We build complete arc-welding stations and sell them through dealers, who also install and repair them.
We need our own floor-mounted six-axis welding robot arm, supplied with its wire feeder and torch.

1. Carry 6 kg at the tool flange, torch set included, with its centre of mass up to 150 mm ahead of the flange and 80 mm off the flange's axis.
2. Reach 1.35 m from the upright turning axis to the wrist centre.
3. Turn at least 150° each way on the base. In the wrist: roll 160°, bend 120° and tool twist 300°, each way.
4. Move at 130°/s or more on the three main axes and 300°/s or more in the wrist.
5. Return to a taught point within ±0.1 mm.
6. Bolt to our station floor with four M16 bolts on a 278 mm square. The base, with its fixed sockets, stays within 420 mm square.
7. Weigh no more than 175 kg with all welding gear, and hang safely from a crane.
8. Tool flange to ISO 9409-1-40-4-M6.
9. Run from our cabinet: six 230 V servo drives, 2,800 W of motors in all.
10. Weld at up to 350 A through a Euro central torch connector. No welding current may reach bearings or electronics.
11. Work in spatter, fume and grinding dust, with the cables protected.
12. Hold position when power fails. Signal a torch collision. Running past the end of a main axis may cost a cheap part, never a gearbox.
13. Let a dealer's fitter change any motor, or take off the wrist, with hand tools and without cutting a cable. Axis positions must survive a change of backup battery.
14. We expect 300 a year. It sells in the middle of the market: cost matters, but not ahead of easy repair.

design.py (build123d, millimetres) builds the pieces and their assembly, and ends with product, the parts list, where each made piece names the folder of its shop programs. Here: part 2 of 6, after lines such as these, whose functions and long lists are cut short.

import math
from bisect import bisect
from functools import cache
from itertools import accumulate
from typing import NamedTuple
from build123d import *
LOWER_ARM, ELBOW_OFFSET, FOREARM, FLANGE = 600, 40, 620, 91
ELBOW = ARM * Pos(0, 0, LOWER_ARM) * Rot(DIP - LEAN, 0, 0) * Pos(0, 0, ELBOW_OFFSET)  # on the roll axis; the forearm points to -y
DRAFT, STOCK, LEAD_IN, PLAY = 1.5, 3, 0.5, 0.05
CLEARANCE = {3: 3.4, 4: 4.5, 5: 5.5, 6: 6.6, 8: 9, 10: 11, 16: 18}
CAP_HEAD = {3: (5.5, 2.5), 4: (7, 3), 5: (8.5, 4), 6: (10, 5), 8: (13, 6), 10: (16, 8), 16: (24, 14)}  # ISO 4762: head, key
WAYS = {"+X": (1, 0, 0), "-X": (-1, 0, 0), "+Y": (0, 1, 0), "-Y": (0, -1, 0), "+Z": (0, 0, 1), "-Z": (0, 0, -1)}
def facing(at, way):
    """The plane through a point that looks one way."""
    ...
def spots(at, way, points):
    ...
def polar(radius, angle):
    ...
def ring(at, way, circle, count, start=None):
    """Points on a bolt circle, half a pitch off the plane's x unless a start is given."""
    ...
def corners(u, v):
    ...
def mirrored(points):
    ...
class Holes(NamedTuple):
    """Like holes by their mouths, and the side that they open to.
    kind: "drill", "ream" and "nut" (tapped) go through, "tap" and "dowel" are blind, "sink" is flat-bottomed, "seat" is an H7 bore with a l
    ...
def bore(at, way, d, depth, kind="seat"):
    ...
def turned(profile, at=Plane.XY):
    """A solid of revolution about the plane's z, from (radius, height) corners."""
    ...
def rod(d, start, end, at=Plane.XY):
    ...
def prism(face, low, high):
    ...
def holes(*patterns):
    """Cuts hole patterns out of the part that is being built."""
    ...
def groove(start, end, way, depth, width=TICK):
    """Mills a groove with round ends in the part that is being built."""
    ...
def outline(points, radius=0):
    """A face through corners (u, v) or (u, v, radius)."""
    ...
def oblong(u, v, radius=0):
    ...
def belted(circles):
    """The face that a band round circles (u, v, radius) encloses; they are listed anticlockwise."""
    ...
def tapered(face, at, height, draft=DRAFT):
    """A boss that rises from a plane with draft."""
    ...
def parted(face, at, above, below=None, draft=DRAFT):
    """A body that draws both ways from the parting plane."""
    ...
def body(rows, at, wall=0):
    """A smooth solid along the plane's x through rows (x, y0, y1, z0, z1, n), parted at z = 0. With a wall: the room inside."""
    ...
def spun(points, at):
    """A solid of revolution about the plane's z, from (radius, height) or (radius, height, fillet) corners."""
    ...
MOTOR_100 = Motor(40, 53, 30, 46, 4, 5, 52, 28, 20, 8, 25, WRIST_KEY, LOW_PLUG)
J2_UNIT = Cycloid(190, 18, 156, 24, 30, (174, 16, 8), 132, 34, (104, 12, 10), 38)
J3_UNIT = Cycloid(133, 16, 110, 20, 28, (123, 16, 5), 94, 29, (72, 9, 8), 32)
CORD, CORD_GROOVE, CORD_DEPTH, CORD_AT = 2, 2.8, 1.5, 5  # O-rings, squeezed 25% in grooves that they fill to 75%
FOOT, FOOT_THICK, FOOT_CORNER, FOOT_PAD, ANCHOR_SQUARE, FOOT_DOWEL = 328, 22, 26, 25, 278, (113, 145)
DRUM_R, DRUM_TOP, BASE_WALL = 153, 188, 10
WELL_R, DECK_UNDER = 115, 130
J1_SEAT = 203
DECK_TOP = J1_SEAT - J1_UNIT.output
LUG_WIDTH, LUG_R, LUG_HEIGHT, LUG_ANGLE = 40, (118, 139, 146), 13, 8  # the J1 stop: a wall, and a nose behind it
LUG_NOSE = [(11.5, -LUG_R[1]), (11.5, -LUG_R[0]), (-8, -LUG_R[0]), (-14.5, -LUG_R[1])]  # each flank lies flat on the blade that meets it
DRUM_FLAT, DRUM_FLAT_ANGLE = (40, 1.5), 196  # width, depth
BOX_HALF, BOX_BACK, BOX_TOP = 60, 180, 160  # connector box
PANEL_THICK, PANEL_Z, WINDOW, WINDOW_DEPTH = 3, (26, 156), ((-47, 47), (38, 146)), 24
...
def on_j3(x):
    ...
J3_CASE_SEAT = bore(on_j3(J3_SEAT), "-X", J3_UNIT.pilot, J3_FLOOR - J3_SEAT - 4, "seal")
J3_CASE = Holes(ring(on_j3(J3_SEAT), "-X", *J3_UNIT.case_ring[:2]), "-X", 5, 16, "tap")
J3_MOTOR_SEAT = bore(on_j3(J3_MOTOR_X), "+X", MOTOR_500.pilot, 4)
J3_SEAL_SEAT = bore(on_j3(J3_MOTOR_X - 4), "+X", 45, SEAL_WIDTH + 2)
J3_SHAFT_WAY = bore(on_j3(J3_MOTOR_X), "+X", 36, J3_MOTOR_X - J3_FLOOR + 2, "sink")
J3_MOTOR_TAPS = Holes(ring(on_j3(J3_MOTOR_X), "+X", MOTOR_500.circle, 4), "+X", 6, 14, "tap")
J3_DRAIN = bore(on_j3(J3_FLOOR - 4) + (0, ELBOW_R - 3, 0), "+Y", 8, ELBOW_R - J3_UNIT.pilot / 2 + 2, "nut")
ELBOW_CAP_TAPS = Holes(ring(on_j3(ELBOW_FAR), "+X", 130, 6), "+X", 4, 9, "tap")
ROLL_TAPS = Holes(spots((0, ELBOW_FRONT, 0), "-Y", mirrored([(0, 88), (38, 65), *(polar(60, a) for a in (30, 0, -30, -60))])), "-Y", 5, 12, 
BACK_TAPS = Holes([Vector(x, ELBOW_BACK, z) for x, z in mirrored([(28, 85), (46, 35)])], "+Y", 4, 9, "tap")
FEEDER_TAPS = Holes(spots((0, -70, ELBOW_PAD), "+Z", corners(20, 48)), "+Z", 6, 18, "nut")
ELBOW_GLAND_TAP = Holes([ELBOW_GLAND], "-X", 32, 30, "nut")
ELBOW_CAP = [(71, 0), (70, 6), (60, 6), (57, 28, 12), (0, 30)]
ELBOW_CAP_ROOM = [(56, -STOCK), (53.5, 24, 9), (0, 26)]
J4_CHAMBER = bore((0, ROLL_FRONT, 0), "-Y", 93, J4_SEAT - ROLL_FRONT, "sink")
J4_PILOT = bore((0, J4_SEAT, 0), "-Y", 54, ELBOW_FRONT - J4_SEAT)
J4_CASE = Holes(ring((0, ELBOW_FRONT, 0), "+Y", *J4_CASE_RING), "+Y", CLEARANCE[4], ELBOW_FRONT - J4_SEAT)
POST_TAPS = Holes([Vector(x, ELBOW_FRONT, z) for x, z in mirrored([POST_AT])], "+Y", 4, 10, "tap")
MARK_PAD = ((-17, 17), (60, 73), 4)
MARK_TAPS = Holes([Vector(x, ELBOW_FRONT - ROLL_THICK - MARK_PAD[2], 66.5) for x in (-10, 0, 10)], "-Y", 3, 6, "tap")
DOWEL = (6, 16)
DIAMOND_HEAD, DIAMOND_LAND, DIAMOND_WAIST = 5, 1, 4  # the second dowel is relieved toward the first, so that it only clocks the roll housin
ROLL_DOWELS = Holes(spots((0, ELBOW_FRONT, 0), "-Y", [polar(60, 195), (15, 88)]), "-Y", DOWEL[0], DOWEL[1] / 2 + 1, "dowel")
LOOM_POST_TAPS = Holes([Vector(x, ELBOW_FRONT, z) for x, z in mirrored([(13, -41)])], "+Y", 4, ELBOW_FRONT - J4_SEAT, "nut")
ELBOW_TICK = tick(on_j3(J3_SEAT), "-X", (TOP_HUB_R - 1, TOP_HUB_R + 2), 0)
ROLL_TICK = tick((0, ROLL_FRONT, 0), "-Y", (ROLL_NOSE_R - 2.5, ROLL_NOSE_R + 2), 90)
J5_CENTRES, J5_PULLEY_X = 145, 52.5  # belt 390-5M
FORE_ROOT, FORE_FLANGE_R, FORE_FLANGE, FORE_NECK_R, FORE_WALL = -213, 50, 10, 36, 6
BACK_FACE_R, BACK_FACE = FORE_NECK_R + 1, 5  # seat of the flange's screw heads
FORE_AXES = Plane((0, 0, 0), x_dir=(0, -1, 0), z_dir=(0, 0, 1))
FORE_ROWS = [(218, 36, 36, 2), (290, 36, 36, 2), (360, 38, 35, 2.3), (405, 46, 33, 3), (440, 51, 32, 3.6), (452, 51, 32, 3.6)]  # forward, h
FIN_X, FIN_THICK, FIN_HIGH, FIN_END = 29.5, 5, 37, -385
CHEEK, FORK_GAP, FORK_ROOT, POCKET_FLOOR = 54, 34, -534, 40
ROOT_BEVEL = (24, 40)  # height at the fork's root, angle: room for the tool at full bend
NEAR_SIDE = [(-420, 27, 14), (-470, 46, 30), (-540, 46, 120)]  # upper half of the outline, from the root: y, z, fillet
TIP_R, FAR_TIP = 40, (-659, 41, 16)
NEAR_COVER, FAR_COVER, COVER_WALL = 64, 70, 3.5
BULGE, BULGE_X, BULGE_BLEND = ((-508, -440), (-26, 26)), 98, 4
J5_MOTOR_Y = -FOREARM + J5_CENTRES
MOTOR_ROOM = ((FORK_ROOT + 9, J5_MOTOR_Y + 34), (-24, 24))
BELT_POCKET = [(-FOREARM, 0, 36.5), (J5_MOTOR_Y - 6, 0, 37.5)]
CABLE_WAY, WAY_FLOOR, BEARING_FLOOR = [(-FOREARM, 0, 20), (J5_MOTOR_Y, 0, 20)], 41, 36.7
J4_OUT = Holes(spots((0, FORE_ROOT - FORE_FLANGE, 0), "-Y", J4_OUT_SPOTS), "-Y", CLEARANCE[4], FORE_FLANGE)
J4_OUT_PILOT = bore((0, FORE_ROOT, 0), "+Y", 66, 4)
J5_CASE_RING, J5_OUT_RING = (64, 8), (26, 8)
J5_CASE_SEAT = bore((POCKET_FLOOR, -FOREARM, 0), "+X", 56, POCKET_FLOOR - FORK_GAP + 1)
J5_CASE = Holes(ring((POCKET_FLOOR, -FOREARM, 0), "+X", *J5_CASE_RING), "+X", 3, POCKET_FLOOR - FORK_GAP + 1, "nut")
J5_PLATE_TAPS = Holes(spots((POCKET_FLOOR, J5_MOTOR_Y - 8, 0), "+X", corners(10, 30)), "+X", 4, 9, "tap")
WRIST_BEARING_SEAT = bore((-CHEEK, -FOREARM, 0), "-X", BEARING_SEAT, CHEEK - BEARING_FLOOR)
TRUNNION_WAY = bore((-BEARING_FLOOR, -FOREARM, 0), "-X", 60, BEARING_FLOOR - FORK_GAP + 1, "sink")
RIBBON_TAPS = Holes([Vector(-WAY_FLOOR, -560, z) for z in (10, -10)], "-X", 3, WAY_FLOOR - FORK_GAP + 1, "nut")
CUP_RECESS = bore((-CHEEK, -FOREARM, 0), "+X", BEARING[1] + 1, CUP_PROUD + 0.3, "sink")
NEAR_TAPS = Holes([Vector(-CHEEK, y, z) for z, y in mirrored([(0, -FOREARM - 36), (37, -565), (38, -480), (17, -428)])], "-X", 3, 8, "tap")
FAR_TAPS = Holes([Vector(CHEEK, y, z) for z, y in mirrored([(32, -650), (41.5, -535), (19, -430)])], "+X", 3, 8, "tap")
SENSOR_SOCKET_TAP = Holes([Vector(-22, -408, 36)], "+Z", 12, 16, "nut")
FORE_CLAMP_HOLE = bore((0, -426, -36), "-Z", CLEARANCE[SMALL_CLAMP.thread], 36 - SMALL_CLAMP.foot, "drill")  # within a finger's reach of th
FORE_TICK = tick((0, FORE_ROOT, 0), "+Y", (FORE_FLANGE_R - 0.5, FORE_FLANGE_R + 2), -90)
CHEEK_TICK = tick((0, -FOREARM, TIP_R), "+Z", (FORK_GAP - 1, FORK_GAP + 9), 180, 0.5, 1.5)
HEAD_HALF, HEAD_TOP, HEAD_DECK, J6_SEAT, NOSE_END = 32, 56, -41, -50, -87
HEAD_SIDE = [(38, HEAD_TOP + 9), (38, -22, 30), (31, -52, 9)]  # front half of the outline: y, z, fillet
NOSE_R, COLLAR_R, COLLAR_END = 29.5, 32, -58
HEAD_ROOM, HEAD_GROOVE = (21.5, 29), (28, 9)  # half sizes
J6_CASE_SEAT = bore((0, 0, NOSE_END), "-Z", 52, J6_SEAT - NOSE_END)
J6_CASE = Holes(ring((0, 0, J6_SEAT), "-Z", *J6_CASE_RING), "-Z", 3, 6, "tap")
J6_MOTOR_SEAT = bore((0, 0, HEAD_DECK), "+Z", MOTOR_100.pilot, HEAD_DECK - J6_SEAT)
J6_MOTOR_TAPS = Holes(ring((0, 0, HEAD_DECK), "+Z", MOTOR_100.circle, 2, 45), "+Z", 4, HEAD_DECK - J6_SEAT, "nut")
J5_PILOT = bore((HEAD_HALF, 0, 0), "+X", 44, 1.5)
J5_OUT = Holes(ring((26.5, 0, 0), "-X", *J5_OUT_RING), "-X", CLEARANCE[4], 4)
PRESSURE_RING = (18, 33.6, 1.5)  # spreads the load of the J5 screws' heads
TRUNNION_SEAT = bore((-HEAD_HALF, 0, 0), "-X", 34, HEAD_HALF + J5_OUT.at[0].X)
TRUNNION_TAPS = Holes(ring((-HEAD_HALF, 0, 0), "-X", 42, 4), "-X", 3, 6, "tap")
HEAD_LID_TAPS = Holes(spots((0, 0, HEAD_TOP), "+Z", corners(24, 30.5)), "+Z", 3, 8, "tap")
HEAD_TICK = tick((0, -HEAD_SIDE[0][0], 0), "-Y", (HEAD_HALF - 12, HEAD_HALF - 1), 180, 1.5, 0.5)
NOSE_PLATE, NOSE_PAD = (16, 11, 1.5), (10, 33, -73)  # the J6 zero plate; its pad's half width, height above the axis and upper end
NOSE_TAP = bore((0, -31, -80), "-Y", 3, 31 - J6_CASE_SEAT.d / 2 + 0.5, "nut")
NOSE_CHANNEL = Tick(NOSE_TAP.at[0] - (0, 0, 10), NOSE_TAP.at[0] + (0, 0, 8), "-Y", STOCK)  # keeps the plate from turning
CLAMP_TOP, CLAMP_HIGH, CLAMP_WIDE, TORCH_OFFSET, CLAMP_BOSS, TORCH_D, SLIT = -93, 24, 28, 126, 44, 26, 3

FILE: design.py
CLAMP_SCREWS = Holes([Vector(x, -CLAMP_WIDE / 2, CLAMP_TOP - CLAMP_HIGH / 2) for x in (17, TORCH_OFFSET + 22)], "-Y", CLEARANCE[5], (CLAMP_WIDE - SLIT) / 2)
CLAMP_TAPS = Holes([Vector(p.X, CLAMP_WIDE / 2, p.Z) for p in CLAMP_SCREWS.at], "+Y", 5, (CLAMP_WIDE - SLIT) / 2, "nut")

# ---------------------------------------------------------------- wire feeder
SPACER, SPACER_THICK, BRACKET_THICK, INSULATOR = ((-31, 31), (-150, -10)), 10, 3, (20, 25)
BRACKET_Z = ELBOW_PAD + SPACER_THICK
BRACKET_STEP = FEEDER_TAPS.at[0].Y - 2 * FEEDER_TAPS.d  # the bracket widens ahead of its front screws, so that their heads bear all round
FEEDER_Y, FEEDER_Z = -17, BRACKET_Z + BRACKET_THICK + INSULATOR[1]
FEEDER = ELBOW * Pos(0, FEEDER_Y, FEEDER_Z)
CASE_HALF, CASE_LONG, CASE_HIGH, CASE_BEVEL, DOOR_SPLIT = 79, 147, 191, 26, 13
SKIN, FRAME, CASE_LIP, FLAP_LOW = 1.5, 2, 20, 100  # sheet thicknesses; each bend's inner radius equals the thickness
LOUVRE, LOUVRE_ROWS, LOUVRE_PITCH = (56, 12, 5), (30, 50, 126, 146), 81
WEB_X, WEB_FLANGE, WEB_FLANGE_LOW = 10, 24, 28
WIRE_X, WIRE_Z, DRIVE_Y = 43, 60, -50
# All that the wire or the welding current touches stands in insulating bushes: bore, neck, flange and the flange's thickness
DRIVE_BUSH, STUD_BUSH, BUSH_LAP, LIVE_THREAD, EURO_CORE, EURO_COLLAR = (5.3, 9, 18, 4), (12.3, 17, 28, 3), 1.5, 16, 28, 36
# The welding link's lugs are drawn brass to copper on the end of the current stud and on the torch socket's shoulder; no plastic lies in their grip
CURRENT_STUD, CURRENT_BUSH, EURO_SHOULDER, EURO_STEM = (20, 21), (20.3, 25, 36, 3), 26, 17  # the stud's thread and its length
TERMINAL, TERMINAL_WASHER, PALM, PALM_THICK, LUG_BARREL = 10, (10.5, 20, 2), 22, 4, (14, 30)
STUD_LUG, SOCKET_LUG, SOCKET_LUG_TURN = (90, 19), (45, 17), 20  # the barrel's angle, and its foot's distance from the eye
EURO_HEXAGON = (30, 2, 10)  # by which the torch socket's core is moulded into its flange: across flats, from, to
INSULATOR_AT = spots((0, -35, 0), "+Z", corners(45, 55))
SIDE_TAPS = Holes([Vector(SKIN - CASE_HALF, y, 11) for y in (-96, 96)], "-X", 4, FRAME, "nut")
WEB_TAPS = [Holes([Vector(-3, side * (CASE_LONG - FRAME), z) for z in (35, 92)], way, 4, FRAME, "nut") for side, way in ((-1, "-Y"), (1, "+Y"))]
HINGE, HINGE_Y, HINGE_SINK = (36, 30, 7), (-76, 76), 3.5
DOOR_SEAL = 10  # a square foam strip under the slot between shell and door
HINGE_TAPS = Holes([Vector(DOOR_SPLIT - 13, y + dy, CASE_HIGH - SKIN) for y in HINGE_Y for dy in (-8, 8)], "+Z", 3, FRAME, "nut")
DOOR_TAPS = Holes([Vector(DOOR_SPLIT + 13, p.Y, CASE_HIGH) for p in HINGE_TAPS.at], "+Z", 3, SKIN, "nut")
LATCH_HOLE, LATCH_TURN = bore((CASE_HALF, 60, 36), "+X", 12.5, SKIN, "drill"), 90
DRIVE_HOLES = Holes(spots((WEB_X, DRIVE_Y, WIRE_Z), "+X", corners(48, 34)), "+X", DRIVE_BUSH[1] + 0.2, FRAME)
EURO_TAPS = Holes(spots((WIRE_X, -CASE_LONG, WIRE_Z), "-Y", [(0, -27), (0, 27)]), "-Y", 4, FRAME, "nut")
EARTHING_TAP = Holes([Vector(-59, -CASE_LONG, 11)], "-Y", 4, FRAME, "nut")  # spare; the case is insulated from the arm and from the welding current
FOOT_TAPS = Holes(spots((0, 0, 0), "+Z", corners(62, 112)), "-Z", 4, FRAME, "nut")
WATER_HOLES = Holes([Vector(x, -CASE_LONG, 16) for x in (-35, -9)], "-Y", 12.5, FRAME)  # for a water-cooled torch; idle with this air-cooled one
TORCH_LEAD, LEAD_HOLE = 4, bore((17, -CASE_LONG, 16), "-Y", 8, FRAME, "drill")  # the torch's control lead
INLET_HOLE = bore((WIRE_X, CASE_LONG, WIRE_Z), "+Y", STUD_BUSH[1] + 0.2, FRAME, "drill")
CURRENT_HOLE = bore((WIRE_X, CASE_LONG, 26), "+Y", CURRENT_BUSH[1] + 0.2, FRAME, "drill")
REAR_HOLES = Holes([Vector(-48, CASE_LONG, z) for z in (40, 100)], "+Y", 12.5, FRAME)  # gas, control

# ================================================================ cast links
# Each casting is its skin, with stock on the faces that are machined, less the rooms that its cores leave.
def lean(height):
    return height * math.tan(math.radians(DRAFT))


def face_off(at, way, size, centre=(0, 0)):
    """Mills the stock off a face of the part that is being built, over a diameter or (length, width)."""
    area = oblong(*[(c - s / 2, c + s / 2) for c, s in zip(centre, size)]) if isinstance(size, tuple) else Face(Wire.make_circle(size / 2))
    extrude(facing(at, way) * area, 4 * STOCK, mode=Mode.SUBTRACT)


@cache
def base_skin():
    top_r = DRUM_R - lean(DRUM_TOP)
    with BuildPart() as skin:
        add(tapered(oblong((-FOOT / 2, FOOT / 2), (-FOOT / 2, FOOT / 2), FOOT_CORNER), Plane.XY.offset(-STOCK), FOOT_THICK + STOCK))
        fillet(skin.edges().group_by(Axis.Z)[-1], 3)
        add(spun([(0, 0), (DRUM_R + 9, 0), (DRUM_R + 9, FOOT_THICK - 1), (DRUM_R, FOOT_THICK + 1, 7), (top_r, DRUM_TOP, 6), (WELL_R + 1, DRUM_TOP, 2),
                  (WELL_R, DECK_TOP + J1_PILOT.depth, 5), (0, DECK_TOP + J1_PILOT.depth)], Plane.XY))
        add(tapered(oblong((-BOX_HALF - 4, BOX_HALF + 4), (WELL_R + 6, BOX_BACK + STOCK + 3), 6), Plane.XY.offset(-STOCK), BOX_TOP + STOCK))
        lug = outline([*mirrored([(-LUG_WIDTH / 2, -LUG_R[1]), (-LUG_WIDTH / 2, -LUG_R[2])]), *LUG_NOSE], 2)
        add(Rot(0, 0, LUG_ANGLE) * tapered(lug, Plane.XY.offset(DRUM_TOP - 4), LUG_HEIGHT + 4, 3))
        for (x, y), dowel in zip(corners(ANCHOR_SQUARE / 2, ANCHOR_SQUARE / 2), corners(*FOOT_DOWEL)):
            add(tapered(belted([(x, y, 20), (*dowel, 12)]), Plane.XY.offset(FOOT_THICK - 1), FOOT_PAD - FOOT_THICK + 1, 15))
    return skin.solid()


@cache
def base_room():
    inner = DRUM_R - BASE_WALL
    with BuildPart() as room:
        add(spun([(0, -STOCK), (inner, -STOCK), (inner - lean(DRUM_TOP), DRUM_TOP - BASE_WALL, 5), (WELL_R + BASE_WALL, DRUM_TOP - BASE_WALL, 5),
                  (WELL_R + BASE_WALL - 2, DECK_UNDER + 5, 12), (80, DECK_UNDER + 5, 5), (72, DECK_UNDER - STOCK), (0, DECK_UNDER - STOCK)], Plane.XY))
        add(boss(LOOP_TAP.at[0], "-Z", 18, 14), mode=Mode.SUBTRACT)
        add(tapered(oblong((WINDOW[0][0] - 5, WINDOW[0][1] + 5), (WELL_R + BASE_WALL + 2, BOX_BACK - 14), 8), Plane.XY.offset(-STOCK), BOX_TOP - BASE_WALL + STOCK))
    return room.solid()


def base_window():
    return Plane.XZ.offset(WINDOW_DEPTH - BOX_BACK) * oblong(*WINDOW, 9.5)


def drum_flat():
    wide, depth = DRUM_FLAT
    return Rot(0, 0, DRUM_FLAT_ANGLE) * Pos(0, 0, DRUM_TOP - depth) * oblong((WELL_R - 14, DRUM_R + 9), (-wide / 2, wide / 2), 9.5)


def make_base():
    with BuildPart() as base:
        add(base_skin())
        add(base_room(), mode=Mode.SUBTRACT)
        face_off((0, 0, 0), "-Z", (2 * FOOT, 2 * FOOT))
        face_off((0, 0, DECK_UNDER), "-Z", 160)
        face_off(LOOP_TAP.at[0], "-Z", 24)
        face_off((0, BOX_BACK, 0), "+Y", (FOOT, 2 * DRUM_TOP))
        extrude(base_window(), WINDOW_DEPTH, dir=(0, 1, 0), mode=Mode.SUBTRACT)
        extrude(drum_flat(), STOCK, mode=Mode.SUBTRACT)
        holes(ANCHORS, BASE_DOWELS, J1_PILOT, J1_OUT, TUBE_SEAT, TUBE_TAPS, MAIN_EARTH_TAP, PANEL_TAPS, LOOP_TAP, J1_DRAIN)
        groove(*DRAIN_CHANNEL, DRAIN_WIDTH)
        groove(*BASE_TICK)
    return base.part


def hatch(rim=0):
    opening = outline(mirrored(HATCH), 12)
    return Face(opening.outer_wire().offset_2d(rim)) if rim else opening


def boss(at, way, d, length):
    """A round boss with draft, from inside the wall to its face with stock."""
    return turned([(0, -length), (d / 2 + 2 * lean(length), -length), (d / 2, STOCK - 1), (0, STOCK - 1)], facing(at, way))


def pad(at, way, d, length):
    """A round boss whose face stays as cast."""
    return turned([(0, -length), (d / 2 + 2 * lean(length), -length), (d / 2, 0), (0, 0)], facing(at, way))


def inner_pad(h, d):
    """The boss at the inner end of a hole through a wall."""
    return pad(h.behind()[0].position, tuple(-Vector(WAYS[h.way])), d, h.depth)


def pin_boss(r):
    return belted([(*polar(radius, 90 + J2_STOP_ANGLE), r) for radius in (BARREL_R - 8, J2_STOP_R)])


@cache
def turret_skin():
    (pad_from, pad_to), pad_half, pad_top = TOP_PAD
    (x1, y0), _, (_, y1) = HATCH
    with BuildPart() as skin:
        add(body(NECK_ROWS, TURRET_AXES))
        add(parted(oblong((-300, 200), (J1_SEAT - STOCK - 2, TURRET_TOP - 6)), Plane.YZ, 140, draft=1), mode=Mode.INTERSECT)
        add(spun([(0, BARREL_NEAR - STOCK), (BARREL_R - 3, BARREL_NEAR - STOCK), (BARREL_R, 0), (BARREL_R - 3, BARREL_FAR - 18, 22), (BARREL_NOSE, BARREL_FAR + STOCK), (0, BARREL_FAR + STOCK)], J2_AXIS))
        add(parted(oblong((y0 - HATCH_RIM - 1, y1 + HATCH_RIM + 2), (TURRET_TOP - 18, TURRET_TOP + STOCK + 1), 3), Plane.YZ, x1 + HATCH_RIM + 1) & prism(hatch(HATCH_RIM + 2.5), TURRET_DECK, LIFT_Z))
        add(parted(oblong((LIFT_Y - LIFT_RIB / 2, LIFT_Y + LIFT_RIB / 2), (LIFT_Z - 70, LIFT_Z + STOCK + 2), 4), Plane.YZ, LIFT_TAPS.at[1].X + 14, 14 - LIFT_TAPS.at[0].X))
        wide, high = BLADE_HEAD[0] / 2 + 2, BLADE_HEAD[1] / 2 + 3
        add(parted(oblong((GEAR_ROOM_R + 4, BLADE_AT.Y + STOCK + 1), (BLADE_AT.Z - high, BLADE_AT.Z + high + 4), 3), Plane.YZ, wide + BLADE_AT.X, wide - BLADE_AT.X))
        add(tapered(pin_boss(PIN_BOSS_D / 2 - lean(PIN_HOLE.at[0].X)), J2_AXIS, PIN_HOLE.at[0].X))
        add(J2_AXIS * Solid.extrude(pin_boss(PIN_BOSS_D / 2 - lean(PIN_HOLE.at[0].X)), (*polar(-PIN_BOSS_D, 90 + J2_STOP_ANGLE), PIN_RUN_OUT)))
        pocket = belted([(*polar(J2_STOP_R + 0.5, 90 + J2_STOP_ANGLE + side * PIN_SWAY), PIN_D / 2 + 4) for side in (-1, 1)])
        add(tapered(pocket, J2_AXIS.offset(BARREL_NEAR), PIN_FREE), mode=Mode.SUBTRACT)
        add(tapered(oblong((-pad_half - 3, pad_half + 3), (pad_top - 22, pad_top + STOCK + 2), 2), J2_AXIS.offset(pad_to + 4), pad_from - pad_to - 4))
        add(boss(TURRET_GLAND, "-X", 48, 26))
        add([boss(h.at[0], h.way, 18, 8) for h in (*J1_GREASE, NECK_TAP)])
    return skin.solid()


@cache
def turret_rooms():
    """The motor room, the J2 reducer's pocket and the J1 gear room."""
    pot = J2_UNIT.flange / 2 + 4
    with BuildPart() as motors:
        add(body(NECK_ROWS, TURRET_AXES, TURRET_WALL))
        add(parted(oblong((-300, 200), (TURRET_DECK, TURRET_TOP - 16)), Plane.YZ, 140, draft=1), mode=Mode.INTERSECT)
        add(spun([(0, POT_FOOT), (BARREL_R - TURRET_WALL - 2, POT_FOOT, 5), (BARREL_R - TURRET_WALL, 0), (BARREL_R - TURRET_WALL - 3, BARREL_FAR - 18, 18),
                  (BARREL_MOUTH, BARREL_FAR - 16), (BARREL_MOUTH + 1, BARREL_FAR + STOCK), (0, BARREL_FAR + STOCK)], J2_AXIS))
        add(turned([(0, BARREL_NEAR), (pot + 9, BARREL_NEAR), (pot + 8, POT_FOOT - 3), (pot + 1, POT_FOOT + 4), (pot - 1, J2_MOTOR_X - 9), (pot - 5, J2_MOTOR_X - 5), (BARREL_MOUTH, J2_MOTOR_X - 5), (BARREL_MOUTH - 3, J2_MOTOR_X + STOCK), (0, J2_MOTOR_X + STOCK)], J2_AXIS), mode=Mode.SUBTRACT)
        add(tapered(oblong((-11, 11), (pot - 9, BARREL_R)), J2_AXIS.offset(POT_FOOT - 6), J2_FLOOR - POT_FOOT + 12), mode=Mode.SUBTRACT)
        add(parted(oblong((J1_CENTRES - 40.5, 150), (TURRET_DECK - 8, J1_MOTOR_Z + STOCK)), Plane.YZ, 41), mode=Mode.SUBTRACT)
        add(pad(DECK_TAP.at[0], "+Z", 18, 8), mode=Mode.SUBTRACT)
        for r, behind in ((PIN_BOSS_D / 2 + TURRET_WALL + 1, TURRET_WALL), (PIN_BOSS_D / 2, PIN_SEAT + 13)):
            add(tapered(pin_boss(r), J2_AXIS.offset(BARREL_NEAR), PIN_FREE + behind), mode=Mode.SUBTRACT)
        extrude(Plane.XY.offset(TURRET_TOP - 30) * hatch(), 30 + 2 * STOCK)
    pocket = spun([(0, BARREL_NEAR - STOCK), (J2_UNIT.flange / 2 - 1, BARREL_NEAR - STOCK), (J2_UNIT.flange / 2 - 2, J2_SEAT - STOCK), (J2_UNIT.pilot / 2 - STOCK, J2_SEAT - STOCK), (J2_UNIT.pilot / 2 - STOCK - 1, J2_FLOOR, 3), (0, J2_FLOOR)], J2_AXIS)
    gears = spun([(0, J1_SEAT - 2 * STOCK), (GEAR_ROOM_R, J1_SEAT - 2 * STOCK), (GEAR_ROOM_R, GEAR_ROOM_TOP, 4), (43, GEAR_ROOM_TOP, 3), (40, GEAR_BEARING_Z - STOCK), (0, GEAR_BEARING_Z - STOCK)], Plane.XY)
    return motors.solid(), pocket, gears


def motor_pad():
    return Plane.XY.offset(J1_MOTOR_Z) * oblong((-45, 45), (J1_CENTRES - 43, J1_CENTRES + 43), 8.5)


def zero_flat():
    return facing(ZERO_AT, ZERO_WAY) * oblong((-30, ZERO_PLATE[0] / 2 + 2), (-ZERO_PLATE[1] / 2 - 2, ZERO_PLATE[1] / 2 + 2), 6.5)


def make_turret():
    (x1, y0), _, (_, y1) = HATCH
    with BuildPart() as turret:
        add(turret_skin())
        add(turret_rooms(), mode=Mode.SUBTRACT)
        face_off((0, 0, J1_SEAT), "-Z", 3 * NECK_R)
        face_off((0, LIFT_Y, LIFT_Z), "+Z", (2 * BARREL_FAR, LIFT_RIB + 6))
        face_off((0, 0, GEAR_BEARING_Z), "-Z", 96)
        face_off((0, (y0 + y1) / 2, TURRET_TOP), "+Z", (2 * x1 + 40, y1 - y0 + 36))
        extrude(motor_pad(), 2 * STOCK, mode=Mode.SUBTRACT)
        face_off(on_j2(0) + (0, 0, TOP_PAD[2]), "+Z", (2 * BARREL_FAR, 3 * TOP_PAD[1]))
        face_off(on_j2(BARREL_NEAR), "-X", 2 * BARREL_R + 20)
        face_off(on_j2(BARREL_FAR), "+X", 2 * BARREL_R)
        face_off(on_j2(J2_MOTOR_X), "+X", 2 * BARREL_MOUTH - 2)
        extrude(zero_flat(), 2 * STOCK, mode=Mode.SUBTRACT)
        face_off(TURRET_GLAND, "-X", 56)
        for port in (*J1_GREASE, NECK_TAP):
            face_off(port.at[0], port.way, 24)
        face_off(BLADE_FLAT[0], "+Y", BLADE_FLAT[1])
        holes(J1_CASE_SEAT, J1_CASE, TUBE_WAY, GEAR_BEARING_SEAT, GEAR_RELIEF, TUBE_SEAL_SEAT, PINION_WAY, J1_MOTOR_SEAT, J1_SEAL_SEAT, J1_MOTOR_TAPS, HATCH_TAPS)
        holes(J2_COUNTERBORE, J2_CASE_SEAT, J2_CASE, J2_SHAFT_WAY, J2_MOTOR_SEAT, J2_SEAL_SEAT, J2_MOTOR_TAPS, CAP_TAPS)
        holes(ZERO_TAPS, TURRET_GLAND_TAP, J2_DRAIN, *J1_GREASE, NECK_TAP, BLADE_TAPS, PIN_HOLE, PIN_TAP, LIFT_TAPS, DECK_TAP)
        groove(*TURRET_TICK)
    return turret.part


def cap_skin(skin):
    """A motor cap with stock under its flange."""
    return spun([(0, -STOCK), (skin[0][0] + 0.2, -STOCK), *skin[1:]], Plane.XY)


def cap_room(room):
    return spun([(0, -STOCK), *room], Plane.XY)


def cap_holes(taps, thick):
    return Holes(ring((0, 0, thick), "+Z", 2 * (taps.at[0] - sum(taps.at, Vector()) / len(taps.at)).length, len(taps.at)), "+Z", CLEARANCE[taps.d], thick)


def cap_sinks(screws, taps):
    return screws.sunk(CAP_HEAD[taps.d][0] + 1.5, CAP_SINK)


def make_cap(skin, room, taps):
    with BuildPart() as cap:
        add(cap_skin(skin))
        add(cap_room(room), mode=Mode.SUBTRACT)
        face_off((0, 0, 0), "-Z", 3 * skin[0][0])
        screws = cap_holes(taps, skin[1][1])
        holes(screws, cap_sinks(screws, taps))
    return cap.part


def make_shoulder_cap():
    return make_cap(SHOULDER_CAP, SHOULDER_CAP_ROOM, CAP_TAPS)


def make_elbow_cap():
    return make_cap(ELBOW_CAP, ELBOW_CAP_ROOM, ELBOW_CAP_TAPS)


def arm_body(wall=0):
    return body([(s, outer, inner, -half, half, n) for s, outer, inner, half, n in ARM_ROWS if not wall or ARM_HOLLOW[0] <= s <= ARM_HOLLOW[1]], ARM_AXES, wall)

@cache
def arm_skin():
    (pad_from, pad_to), pad_half, pad_face = ARM_PAD
    hub = lambda s, r, back: spun([(0, -100), (r, -100), (r, back, 4), (0, back)], facing((0, 0, s), "+X"))
    with BuildPart() as skin:
        add(arm_body())
        add(parted(outline([(-130, -300), (700, -300), (700, -100), (420, -100), (300, ARM_INNER), (-130, ARM_INNER)]), ARM_AXES, 130, draft=1), mode=Mode.INTERSECT)
        add([hub(0, HUB_R, HUB_BACK), hub(LOWER_ARM, TOP_HUB_R, TOP_HUB_BACK)])
        add(parted(oblong((HUB_R - 12, HUB_LUG[0]), (HUB_BACK + 3, HUB_FACE + 6)), ARM_AXES, HUB_LUG[1]))
        add(tapered(oblong((HUB_BACK + 3, HUB_FACE + 6), REAR_LUG), Plane.XZ.offset(15 - HUB_R), HUB_R - 15 - HUB_LUG[0]))
        stop_pad = belted([(0, 0, 30), (*polar(J3_STOP_R, 90 + J3_STOP_ANGLES[0]), STOP_BOSS_D / 2 + 2), (0, 8 - J3_STOP_R, 26)])
        add(tapered(stop_pad, facing((TOP_HUB_BACK + 5, 0, LOWER_ARM), "+X"), TOP_HUB_FACE - TOP_HUB_BACK + 2, 4))
        add(parted(outline([(-140, -300), (700, -300), (700, TOP_HUB_FACE + STOCK + 1), (300, TOP_HUB_FACE + STOCK + 1), (200, HUB_FACE + STOCK + 1), (-140, HUB_FACE + STOCK + 1)]), ARM_AXES, 130, draft=1), mode=Mode.INTERSECT)
        add(parted(outline([(pad_from - 12, pad_face + 28), (pad_from, pad_face - 2, 8), (pad_to - 50, pad_face - 2, 200), (pad_to, pad_face + 7, 6), (pad_to + 8, pad_face + 34)]), ARM_AXES, pad_half))
        add(parted(Pos(SADDLE_AT.Z, SADDLE_AT.X) * Rot(0, 0, -SADDLE_TILT) * oblong((-SADDLE[1] / 2 - 1, SADDLE[1] / 2 + 1), (-STOCK, 30), 2), ARM_AXES, SADDLE[0] / 2))
    return skin.solid()


def arm_pocket(circles, floor):
    """A pocket in the arm's outer side; it runs out through the skin."""
    return Solid.extrude(Plane.YZ.offset(floor) * belted(circles), (-150, 0, 0))


@cache
def arm_room():
    with BuildPart() as room:
        add([arm_pocket(FOOT_POCKET, HUB_FLOOR), arm_pocket(COVER_POCKET, COVER_FLOOR), arm_pocket(TOP_POCKET, TOP_FLOOR)])
        add(turned([(0, -1), (63, -1), (62, STOCK), (0, STOCK)], facing((HUB_FLOOR, 0, 0), "-X")), mode=Mode.SUBTRACT)
        add(turned([(0, TOP_BOSS - TOP_FLOOR - 1), (TOP_BOSS_R + 2, TOP_BOSS - TOP_FLOOR - 1), (TOP_BOSS_R, STOCK), (0, STOCK)], facing((TOP_BOSS, 0, LOWER_ARM), "-X")), mode=Mode.SUBTRACT)
        add(arm_body(ARM_WALL) & parted(oblong((ARM_HOLLOW[0] + 16, ARM_HOLLOW[1] - 8), (-300, HUB_FLOOR + 1)), ARM_AXES, 130, draft=1))
        add(inner_pad(ARM_CLAMP_HOLE, 18), mode=Mode.SUBTRACT)
    return room.solid()


def make_lower_arm():
    with BuildPart() as arm:
        add(arm_skin())
        add(arm_room(), mode=Mode.SUBTRACT)
        face_off((HUB_FACE, 0, 0), "+X", 2 * HUB_LUG[0] + 12)
        face_off(ARM_CLAMP_HOLE.at[0], "+X", 13)
        face_off((TOP_HUB_FACE, 0, LOWER_ARM), "+X", (180, 240), (0, -30))
        face_off((HUB_FLOOR, 0, 0), "-X", 130)
        face_off((TOP_BOSS, 0, LOWER_ARM), "-X", 2 * TOP_BOSS_R + 10)
        face_off((ARM_PAD[2], 0, sum(ARM_PAD[0]) / 2), "-X", (SADDLE[0], 200))
        face_off(SADDLE_AT, SADDLE_WAY, (SADDLE[0] + 10, SADDLE[1] + 4))
        holes(J2_PILOT, J2_OUT, J3_RECESS, J3_PILOT, J3_OUT, FIXTURE_HOLES, SADDLE_TAPS, *HUB_GREASE, ARM_CLAMP_HOLE, J3_STOP_TAPS, BUFFER_TAP, TRANSPORT_SINK, TRANSPORT_TAP)
        for mark in HUB_TICKS:
            groove(*mark)
    return arm.part


def along_y(circles, start, end, less=0):
    return Solid.extrude(Plane.XZ.offset(-start) * belted([(u, v, r - less) for u, v, r in circles]), (0, end - start, 0))


@cache
def elbow_skin():
    with BuildPart() as skin:
        add(along_y(ELBOW_WAIST, ELBOW_FRONT, ELBOW_BACK))
        add([along_y(ELBOW_FACE, ELBOW_FRONT - 6, ELBOW_FRONT + ELBOW_RIM + 4), along_y(ELBOW_FACE, ELBOW_BACK - ELBOW_RIM - 4, ELBOW_BACK + 6)])
        add(parted(oblong((ELBOW_FRONT + 12, -8), (ELBOW_PAD - 17, ELBOW_PAD + STOCK), 2), Plane.YZ, 31))
        add(parted(oblong((ELBOW_FRONT - STOCK - 1, ELBOW_BACK + STOCK + 1), (-120, 120)), Plane.YZ, 80), mode=Mode.INTERSECT)
        add(spun([(0, J3_SEAT - STOCK), (TOP_HUB_R - 0.5, J3_SEAT - STOCK), (ELBOW_R, 0), (ELBOW_FAR_R + 1, 30, 40), (ELBOW_FAR_R, ELBOW_FAR + STOCK), (0, ELBOW_FAR + STOCK)], J3_AXIS))
        rib = tapered(oblong((-RIB_WIDTH / 2, RIB_WIDTH / 2), (ELBOW_R - 14, RIB_R), 7), Plane.XY.offset(-30), J3_SEAT - STOCK + 30.5)
        add([Location(J3_AXIS) * Rot(0, 0, angle) * rib for angle in RIB_ANGLES])
        wide, high, end = NAME_PAD
        add(Location(J3_AXIS) * Rot(0, 0, NAME_PAD_ANGLE) * tapered(oblong((-wide / 2, wide / 2), (high - 12, high), 2.5), Plane.XY.offset(-40), end + 40))
        add([boss(ELBOW_GLAND, "-X", 50, 6), pad(ELBOW_GLAND + (GLAND_COLLAR[1], 0, 0), "-X", GLAND_COLLAR[0], 30)])
    return skin.solid()


@cache
def elbow_rooms():
    """The motor room and the J3 reducer's pocket."""
    with BuildPart() as motors:
        add(along_y(ELBOW_WAIST, ELBOW_FRONT + ELBOW_RIM + 4, ELBOW_BACK - ELBOW_RIM - 4, ELBOW_WALL + 1))
        add(along_y(ELBOW_OPENING, ELBOW_FRONT - 6, 0))
        add(along_y(BACK_OPENING, 0, ELBOW_BACK + 6))
        add(spun([(0, J3_MOTOR_X + STOCK), (ELBOW_MOUTH - 3, J3_MOTOR_X + STOCK), (ELBOW_MOUTH, J3_MOTOR_X - 4), (ELBOW_R - ELBOW_WALL - 2, J3_MOTOR_X - 4, 4), (ELBOW_R - ELBOW_WALL, 0), (ELBOW_FAR_R - ELBOW_WALL, 30),
                  (ELBOW_MOUTH, ELBOW_FAR - 20), (ELBOW_MOUTH + 0.5, ELBOW_FAR + STOCK), (0, ELBOW_FAR + STOCK)], J3_AXIS))
    pocket = spun([(0, J3_SEAT - STOCK), (J3_UNIT.pilot / 2 - STOCK + 1, J3_SEAT - STOCK), (J3_UNIT.pilot / 2 - STOCK, J3_FLOOR, 3), (0, J3_FLOOR)], J3_AXIS)
    return motors.solid(), pocket


def make_elbow_housing():
    with BuildPart() as housing:
        add(elbow_skin())
        add(elbow_rooms(), mode=Mode.SUBTRACT)
        face_off((0, ELBOW_FRONT, 0), "-Y", 260)
        face_off((0, ELBOW_BACK, 74), "+Y", (160, 100))
        face_off((0, 0, ELBOW_PAD), "+Z", (100, 300))
        face_off(on_j3(J3_SEAT), "-X", 2 * RIB_R + 10)
        face_off(on_j3(ELBOW_FAR), "+X", 180)
        face_off(on_j3(J3_MOTOR_X), "+X", 2 * ELBOW_MOUTH - 1)
        face_off(ELBOW_GLAND, "-X", 54)
        face_off(J3_DRAIN.at[0], "+Y", 16)
        holes(J3_CASE_SEAT, J3_CASE, J3_SHAFT_WAY, J3_MOTOR_SEAT, J3_SEAL_SEAT, J3_MOTOR_TAPS, J3_DRAIN, ELBOW_CAP_TAPS, ROLL_TAPS, BACK_TAPS, FEEDER_TAPS, ELBOW_GLAND_TAP)
        holes(ROLL_DOWELS)
        groove(*ELBOW_TICK)
    return housing.part


@cache
def roll_casting():
    back, nose = facing((0, ELBOW_FRONT + STOCK, 0), "-Y"), ELBOW_FRONT - ROLL_FRONT
    room = J4_CHAMBER.d / 2 - STOCK
    with BuildPart() as casting:
        add(tapered(belted(ELBOW_FACE), back, ROLL_THICK + STOCK))
        fillet(casting.edges().group_by(Axis.Y)[0], 2.5)
        add(tapered(oblong(*MARK_PAD[:2], 3), back.offset(ROLL_THICK + STOCK), MARK_PAD[2], 5))
        add(spun([(0, 1), (ROLL_NOSE_R + lean(nose), 1), (ROLL_NOSE_R, nose + STOCK - 3), (ROLL_NOSE_R - 4, nose + 2 * STOCK), (0, nose + 2 * STOCK)], back))
        fillet(casting.edges().sort_by_distance((0, ELBOW_FRONT - ROLL_THICK, -ROLL_NOSE_R))[0], ROLL_BLEND)
        add(spun([(0, nose + 2 * STOCK), (room + 1, nose + 2 * STOCK), (room - 1, ELBOW_FRONT - J4_SEAT + 2 * STOCK, 3), (0, ELBOW_FRONT - J4_SEAT + 2 * STOCK)], back), mode=Mode.SUBTRACT)
    return casting.solid()


ROLL_SCREWS = ROLL_TAPS.above(ROLL_THICK)
ROLL_SINKS = ROLL_TAPS.above(ROLL_THICK + ROLL_BLEND).sunk(9.5, 6 + ROLL_BLEND)
ROLL_REAMED = [Holes([p.position], "-Y", d, ROLL_THICK + 1, "ream") for p, d in zip(ROLL_DOWELS.places(ROLL_THICK + 1), (DOWEL[0], DIAMOND_HEAD))]


def make_roll_housing():
    with BuildPart() as housing:
        add(roll_casting())
        face_off((0, ELBOW_FRONT, 0), "+Y", 260)
        face_off((0, ROLL_FRONT, 0), "-Y", 130)
        holes(J4_CHAMBER, J4_PILOT, J4_CASE, POST_TAPS, LOOM_POST_TAPS, ROLL_SCREWS, ROLL_SINKS, *ROLL_REAMED, MARK_TAPS)
        groove(*ROLL_TICK)
    return housing.part


def cheek_outline(far):
    """A cheek of the fork and its cover, seen along the bend axis: u is y, v is z."""
    tip = FAR_TIP if far else (-FOREARM - TIP_R, TIP_R - 2.5, TIP_R - 1)
    upper = [*NEAR_SIDE, tip]
    return outline(upper + [(y, -z, r) for y, z, r in upper[::-1]])


def root_bevel(side):
    """The wedge that comes off the upper (1) or lower (-1) edge of the fork's root."""
    high, slope = ROOT_BEVEL[0], math.tan(math.radians(ROOT_BEVEL[1]))
    wedge = outline([(FORK_ROOT - 10, side * (high - 10 * slope)), (FORK_ROOT - 10, side * 60), (FORK_ROOT + (60 - high) / slope, side * 60)])
    between = outline(mirrored([(FORK_GAP - 4, 0), (FORK_GAP - 1, side * 70)]))
    return Solid.extrude(Plane.YZ.offset(-CHEEK) * wedge, (2 * CHEEK, 0, 0)) & Solid.extrude(Plane.XZ.offset(FOREARM) * between, (0, J5_CENTRES, 0))


@cache
def forearm_skin():
    with BuildPart() as skin:
        extrude(Plane.YZ * cheek_outline(False), -CHEEK - 2 * STOCK)
        extrude(Plane.YZ * cheek_outline(True), CHEEK + 2 * STOCK)
        add(turned([(0, -2 * STOCK), (FORE_FLANGE_R, -2 * STOCK), (FORE_FLANGE_R, FORE_FLANGE + 2 * STOCK), (0, FORE_FLANGE + 2 * STOCK)], facing((0, FORE_ROOT, 0), "-Y")) & parted(oblong((-70, 70), (FORE_ROOT - FORE_FLANGE - STOCK, FORE_ROOT + STOCK)), Plane.XY, 60))
        add(body([(s, -wide, wide, -high, high, n) for s, wide, high, n in FORE_ROWS], FORE_AXES))
        for side in (-1, 1):
            fin = parted(oblong((side * FIN_X - FIN_THICK / 2 - 1, side * FIN_X + FIN_THICK / 2 + 1), (FIN_END, FORE_ROOT - 5)), Plane.XY, FIN_HIGH)
            add(fin & Solid.extrude(Plane.YZ.offset(-60) * outline([(FORE_ROOT, -FIN_HIGH), (FORE_ROOT, FIN_HIGH), (FIN_END, 22), (FIN_END, -22)]), (120, 0, 0)))
        add([boss(SENSOR_SOCKET_TAP.at[0], "+Z", 22, 16), pad(FORE_CLAMP_HOLE.at[0], "-Z", 12, 5)])
        plan = mirrored([(CHEEK + STOCK, FORE_ROOT + 9), (CHEEK + STOCK, FAR_TIP[0] - 9), (FORK_GAP - 0.5, FAR_TIP[0] - 9)])
        add(parted(outline([*plan[:3], (FORK_GAP - 0.5, FORK_ROOT, 8), (0.5 - FORK_GAP, FORK_ROOT, 8), *plan[3:]]), Plane.XY, 60, draft=1), mode=Mode.INTERSECT)
        add([root_bevel(side) for side in (-1, 1)], mode=Mode.SUBTRACT)
    return skin.solid()


@cache
def forearm_room():
    with BuildPart() as room:
        add(body([(s, -wide, wide, -high, high, n) for s, wide, high, n in [(-FORE_ROOT - 2 * STOCK, *FORE_ROWS[0][1:]), *FORE_ROWS[1:4], (452, 40, 28, 3)]], FORE_AXES, FORE_WALL))
        extrude(Plane.YZ * oblong(*MOTOR_ROOM, 6), CHEEK + 2 * STOCK, both=True)
        add(inner_pad(FORE_CLAMP_HOLE, 12), mode=Mode.SUBTRACT)
    return room.solid()


def belt_pocket():
    return Plane.YZ.offset(POCKET_FLOOR) * belted(BELT_POCKET)


def cable_way():
    return Plane.YZ.offset(-WAY_FLOOR) * belted(CABLE_WAY)


def make_forearm():
    with BuildPart() as forearm:
        add(forearm_skin())
        add(forearm_room(), mode=Mode.SUBTRACT)
        face_off((0, FORE_ROOT, 0), "+Y", 3 * FORE_FLANGE_R)
        add(turned([(BACK_FACE_R, 0), (60, 0), (60, BACK_FACE), (BACK_FACE_R, BACK_FACE)], facing((0, FORE_ROOT - FORE_FLANGE, 0), "-Y")), mode=Mode.SUBTRACT)
        for side, way in ((-1, "-X"), (1, "+X")):
            face_off((side * CHEEK, -530, 0), way, (300, 120))
        face_off(SENSOR_SOCKET_TAP.at[0], "+Z", 24)
        extrude(belt_pocket(), CHEEK, dir=(1, 0, 0), mode=Mode.SUBTRACT)
        extrude(cable_way(), CHEEK, dir=(-1, 0, 0), mode=Mode.SUBTRACT)
        holes(J4_OUT, J4_OUT_PILOT, J5_CASE_SEAT, J5_CASE, J5_PLATE_TAPS, WRIST_BEARING_SEAT, TRUNNION_WAY, RIBBON_TAPS, NEAR_TAPS, FAR_TAPS, SENSOR_SOCKET_TAP, FORE_CLAMP_HOLE)
        groove(*FORE_TICK)
        groove(*CHEEK_TICK)
    return forearm.part


@cache
def cover_skin(far):
    """A side cover of the fork, with stock on its joint face."""
    side, thick = (1, FAR_COVER - CHEEK) if far else (-1, NEAR_COVER - CHEEK)
    joint = Plane.YZ.offset(side * (CHEEK - STOCK))
    with BuildPart() as cover:
        add(tapered(cheek_outline(far), joint, side * (thick + STOCK)))
        fillet(cover.edges().group_by(Axis.X)[-1 if far else 0], 5 if far else 3)
        if not far:
            with BuildPart(mode=Mode.PRIVATE) as bulge:
                add(tapered(oblong(*BULGE, 5), joint.offset(-thick), CHEEK - STOCK + thick - BULGE_X, 3))
                fillet(bulge.edges().group_by(Axis.X)[0], 2.5)
            add(bulge.part)
            fillet(cover.faces().filter_by(Plane.YZ).sort_by(Axis.X)[1].inner_wires()[0].edges(), BULGE_BLEND)
    return cover.solid()


def cover_hollow(far):
    return belted([(-FOREARM, 0, 27), (J5_MOTOR_Y, 0, 27)] if far else [(y, z, r + 6) for y, z, r in CABLE_WAY])


def cover_room(far):
    side, outer = (1, FAR_COVER) if far else (-1, NEAR_COVER)
    joint = Plane.YZ.offset(side * (CHEEK - STOCK))
    with BuildPart() as room:
        add(tapered(cover_hollow(far), joint, side * (outer - COVER_WALL - CHEEK + STOCK), 3))
        if not far:
            add(tapered(oblong(*[(low + COVER_WALL, high - COVER_WALL) for low, high in BULGE], 4), joint, CHEEK - STOCK + COVER_WALL - BULGE_X, 2))
    return room.solid()


def cover_screws(far):
    screws = FAR_TAPS.above(FAR_COVER - CHEEK) if far else NEAR_TAPS.above(NEAR_COVER - CHEEK)
    return screws, screws.sunk(6, screws.depth - 6)


def make_cover(far):
    with BuildPart() as cover:
        add(cover_skin(far))
        add(cover_room(far), mode=Mode.SUBTRACT)
        face_off((CHEEK if far else -CHEEK, -530, 0), "-X" if far else "+X", (300, 120))
        holes(*cover_screws(far), *[CUP_RECESS] * (not far))
    return cover.part


def make_cable_cover():
    return make_cover(False)


def make_belt_cover():
    return make_cover(True)


@cache
def head_skin():
    with BuildPart() as skin:
        add(parted(outline([*HEAD_SIDE, *[(-p[0], *p[1:]) for p in HEAD_SIDE[::-1]]]), Plane.YZ, HEAD_HALF + 2))
        chamfer(skin.edges().filter_by(lambda e: abs(e.center().X) > HEAD_HALF + 1 and e.center().Z < HEAD_TOP), 5.5)
        add(spun([(0, NOSE_END - 2 * STOCK), (NOSE_R, NOSE_END - 2 * STOCK), (NOSE_R, COLLAR_END - 3, 3), (COLLAR_R, COLLAR_END, 3), (COLLAR_R, HEAD_DECK), (0, HEAD_DECK)], Plane.XY))
        add(parted(oblong((-NOSE_PAD[1], 3 - NOSE_R), (NOSE_END - 2 * STOCK, NOSE_PAD[2])), Plane.YZ, NOSE_PAD[0]))
        add(parted(oblong((-60, 60), (NOSE_END - STOCK, HEAD_TOP + STOCK)), Plane.YZ, 40), mode=Mode.INTERSECT)
    return skin.solid()


@cache
def head_rooms():
    """The motor room and the J6 reducer's pocket."""
    (wide, deep), (groove, half) = HEAD_ROOM, HEAD_GROOVE
    with BuildPart() as room:
        extrude(Plane.XY.offset(HEAD_DECK + 2) * oblong((-wide, wide), (-deep, deep), 7), HEAD_TOP - HEAD_DECK + STOCK)
        extrude(Plane.XY.offset(-14) * oblong((-groove, 0), (-half, half), 3), HEAD_TOP + 16 + STOCK)
    return room.solid(), rod(J6_CASE_SEAT.d - 5, NOSE_END - 2 * STOCK, J6_SEAT - 2)


def head_floor():
    return Plane.XY.offset(HEAD_DECK) * oblong((-HEAD_ROOM[0], HEAD_ROOM[0]), (-HEAD_ROOM[1], HEAD_ROOM[1]), 13)


def make_wrist_head():
    with BuildPart() as head:
        add(head_skin())
        add(head_rooms(), mode=Mode.SUBTRACT)
        face_off((0, 0, HEAD_TOP), "+Z", 140)
        face_off((0, 0, NOSE_END), "-Z", 80)
        face_off((HEAD_HALF, 0, 0), "+X", (100, 160))
        face_off((-HEAD_HALF, 0, 0), "-X", (100, 160))
        extrude(head_floor(), STOCK, mode=Mode.SUBTRACT)
        holes(J6_CASE_SEAT, J6_CASE, J6_MOTOR_SEAT, J6_MOTOR_TAPS, J5_PILOT, J5_OUT, TRUNNION_SEAT, TRUNNION_TAPS, HEAD_LID_TAPS, NOSE_TAP)
        groove(*NOSE_CHANNEL, NOSE_PLATE[0])
        groove(*HEAD_TICK)
    return head.part


# ================================================================ plates
def plate(face, at, thick, *patterns):
    with BuildPart() as part:
        extrude(at * face, thick)
        holes(*patterns)
    return part.part


def make_connector_plate():
    face = oblong((-BOX_HALF, BOX_HALF), PANEL_Z, 5)
    openings = POWER_SOCKET.hole(), SIGNAL_SOCKET.hole(), BATTERY_HOLE, DRAIN_HOLE
    return plate(face, Plane.XZ.offset(-PANEL_FACE), PANEL_THICK, PANEL_TAPS.above(PANEL_THICK), *openings, SOCKET_TAPS, STANDOFF_HOLES, BATTERY_TAPS, EARTH_TAP)


def make_turret_lid():
    return plate(hatch(HATCH_RIM), Plane.XY.offset(TURRET_TOP), LID_THICK, HATCH_TAPS.above(LID_THICK))


def make_hose_cover():
    face = oblong((-SADDLE[0] / 2, SADDLE[0] / 2), (-SADDLE[1] / 2, SADDLE[1] / 2), 9)
    return plate(face, facing(SADDLE_AT, SADDLE_WAY), SADDLE_THICK, SADDLE_TAPS.above(SADDLE_THICK), SADDLE_CLAMP_HOLE)


def make_zero_plate():
    (long, wide, thick), (length, width, depth), seat = ZERO_PLATE, ZERO_TICK, facing(ZERO_AT, ZERO_WAY)
    with BuildPart() as mark:
        extrude(seat * oblong((-long / 2, long / 2), (-wide / 2, wide / 2), 3), thick)
        extrude(seat.offset(thick) * oblong((-long / 2, length - long / 2), (-width / 2, width / 2)), -depth, mode=Mode.SUBTRACT)
        holes(ZERO_TAPS.above(thick))
    return mark.part


NOSE_PLATE_LOW, NOSE_TICK = NOSE_END - NOSE_TAP.at[0].Z, 3.5


def make_nose_plate():
    (wide, high, thick), (_, width, depth), seat = NOSE_PLATE, ZERO_TICK, facing(NOSE_TAP.at[0], "-Y")
    with BuildPart() as mark:
        extrude(seat * oblong((PLAY - wide / 2, wide / 2 - PLAY), (NOSE_PLATE_LOW, NOSE_PLATE_LOW + high), 1), thick)
        extrude(seat.offset(thick) * oblong((-width / 2, width / 2), (NOSE_PLATE_LOW, NOSE_PLATE_LOW + NOSE_TICK)), -depth, mode=Mode.SUBTRACT)
        holes(NOSE_TAP.above(thick))
    return mark.part


def make_pressure_ring():
    inner, outer, thick = PRESSURE_RING
    return plate(Face(Wire.make_circle(outer / 2)), Plane.XY, thick, bore((0, 0, thick), "+Z", inner, thick, "drill"), Holes(ring((0, 0, thick), "+Z", *J5_OUT_RING), "+Z", J5_OUT.d, thick))


BLADE_HOLES = BLADE_TAPS.above(BLADE_THICK)


def make_j1_stop_blade():
    (wide, high), tip = [size / 2 for size in BLADE_HEAD], BLADE_AT.Z - DRUM_TOP - 2
    half = [(wide, -high, 5), (wide, high, 5), (BLADE_TONGUE / 2, high, 6), (BLADE_TONGUE / 2, tip, 1)]
    return plate(outline(half + [(-u, v, r) for u, v, r in half[::-1]]), facing(BLADE_AT, "+Y"), BLADE_THICK, BLADE_HOLES)


def make_elbow_lid():
    return plate(belted(BACK_LID), Plane.XZ.offset(-ELBOW_BACK - LID_THICK), LID_THICK, BACK_TAPS.above(LID_THICK))


SPACER_HOLES = FEEDER_TAPS.above(SPACER_THICK)


def make_feeder_spacer():
    return plate(oblong(*SPACER, 3), Plane.XY.offset(ELBOW_PAD), SPACER_THICK, SPACER_HOLES)


PLATE_PILOT = bore((0, 0, 0), "-Z", MOTOR_100.pilot + 0.2, PLATE_THICK, "drill")
PLATE_TAPS = Holes(ring((0, 0, 0), "-Z", MOTOR_100.circle, 2, 45), "-Z", MOTOR_100.screw, PLATE_THICK, "nut")

J4_MOTOR = facing((0, J4_MOTOR_Y, J4_CENTRES), "-Y").location
J5_MOTOR = facing((POCKET_FLOOR, J5_MOTOR_Y, 0), "+X").location


def motor_plate(circles, mount, screws, slide):
    """Carries a motor of frame 40; its slots let it slide 2 mm each way to tension the belt."""
    with BuildPart() as part:
        extrude(belted(circles), PLATE_THICK)
        with BuildSketch():
            with Locations(*[tuple((mount.inverse() * Pos(p)).position)[:2] for p in screws.at]):
                SlotCenterToCenter(4, CLEARANCE[4], rotation=slide)
        extrude(amount=PLATE_THICK, mode=Mode.SUBTRACT)
        holes(PLATE_PILOT, PLATE_TAPS)
    return part.part


def make_j4_motor_plate():
    x, v = POST_AT[0], POST_AT[1] - J4_CENTRES
    return motor_plate([(16, -16, 6), (x, v, 7.5), (16, 16, 6), (-16, 16, 6), (-x, v, 7.5), (-16, -16, 6)], J4_MOTOR, POST_TAPS, 90)


def make_j5_motor_plate():
    return motor_plate([(16, -16, 6), (16, 16, 6), (4, 29, 5.5), (-21, 29, 5.5), (-21, -29, 5.5), (4, -29, 5.5)], J5_MOTOR, J5_PLATE_TAPS, 0)


def make_backup_board():
    return plate(oblong((-BOARD[0] / 2, BOARD[0] / 2), (-BOARD[1] / 2, BOARD[1] / 2)), Plane.XY, BOARD_THICK, Holes(spots((0, 0, BOARD_THICK), "+Z", BOARD_HOLES), "+Z", 3.2, BOARD_THICK))


# ================================================================ turned and milled pieces
def shaft(d):
    """Radius of a spigot or journal in an H7 bore of that size."""
    return d / 2 - 0.02


TUBE_LENGTH, TUBE_GROOVE = TUBE_TOP - DECK_UNDER, (CORD_AT - CORD_GROOVE / 2, CORD_AT + CORD_GROOVE / 2)
TUBE_OUTSIDE = [(TUBE_FLANGE / 2 - LEAD_IN, -TUBE_THICK), (TUBE_FLANGE / 2, LEAD_IN - TUBE_THICK), (TUBE_FLANGE / 2, 0), (shaft(TUBE_D), 0), (shaft(TUBE_D), TUBE_LENGTH - 3), (TUBE_D / 2 - 1, TUBE_LENGTH)]
TUBE_INSIDE = [(TUBE_BORE / 2 + 1.5, TUBE_LENGTH), (TUBE_BORE / 2, TUBE_LENGTH - 1.5), (TUBE_BORE / 2, 1.5 - TUBE_THICK), (TUBE_BORE / 2 + 1.5, -TUBE_THICK)]
TUBE_SCREWS = Holes([p - (0, 0, DECK_UNDER) for p in TUBE_TAPS.at], "-Z", TUBE_TAPS.d, 0).above(TUBE_THICK)


def broken(radius, low, high):
    """A diameter with a chamfer at each end, listed upward."""
    return [(radius - LEAD_IN, low), (radius, low + LEAD_IN), (radius, high - LEAD_IN), (radius - LEAD_IN, high)]


def through(d, low, high):
    """A bore with a lead-in at each end, listed downward."""
    return [(d / 2 + LEAD_IN, high), (d / 2, high - LEAD_IN), (d / 2, low + LEAD_IN), (d / 2 + LEAD_IN, low)]


def lathe_piece(outside, inside, *patterns):
    with BuildPart() as part:
        revolve(Plane.XZ * outline(outside + inside), Axis.Z)
        if patterns:
            holes(*patterns)
    return part.part


def make_cable_tube():
    r, floor, (low, high) = shaft(TUBE_D), TUBE_D / 2 - CORD_DEPTH, TUBE_GROOVE
    return lathe_piece([*TUBE_OUTSIDE[:4], (r, low), (floor, low), (floor, high), (r, high), *TUBE_OUTSIDE[4:]], TUBE_INSIDE, TUBE_SCREWS)


PIN_OUTSIDE = broken(shaft(PIN_D), -PIN_SEAT, PIN_FREE + PIN_TIP)
PIN_NECK, PIN_NECK_SPAN = PIN_D / 2 - PIN_GROOVE[1], [(side * PIN_GROOVE[0] - PIN_SEAT) / 2 for side in (-1, 1)]
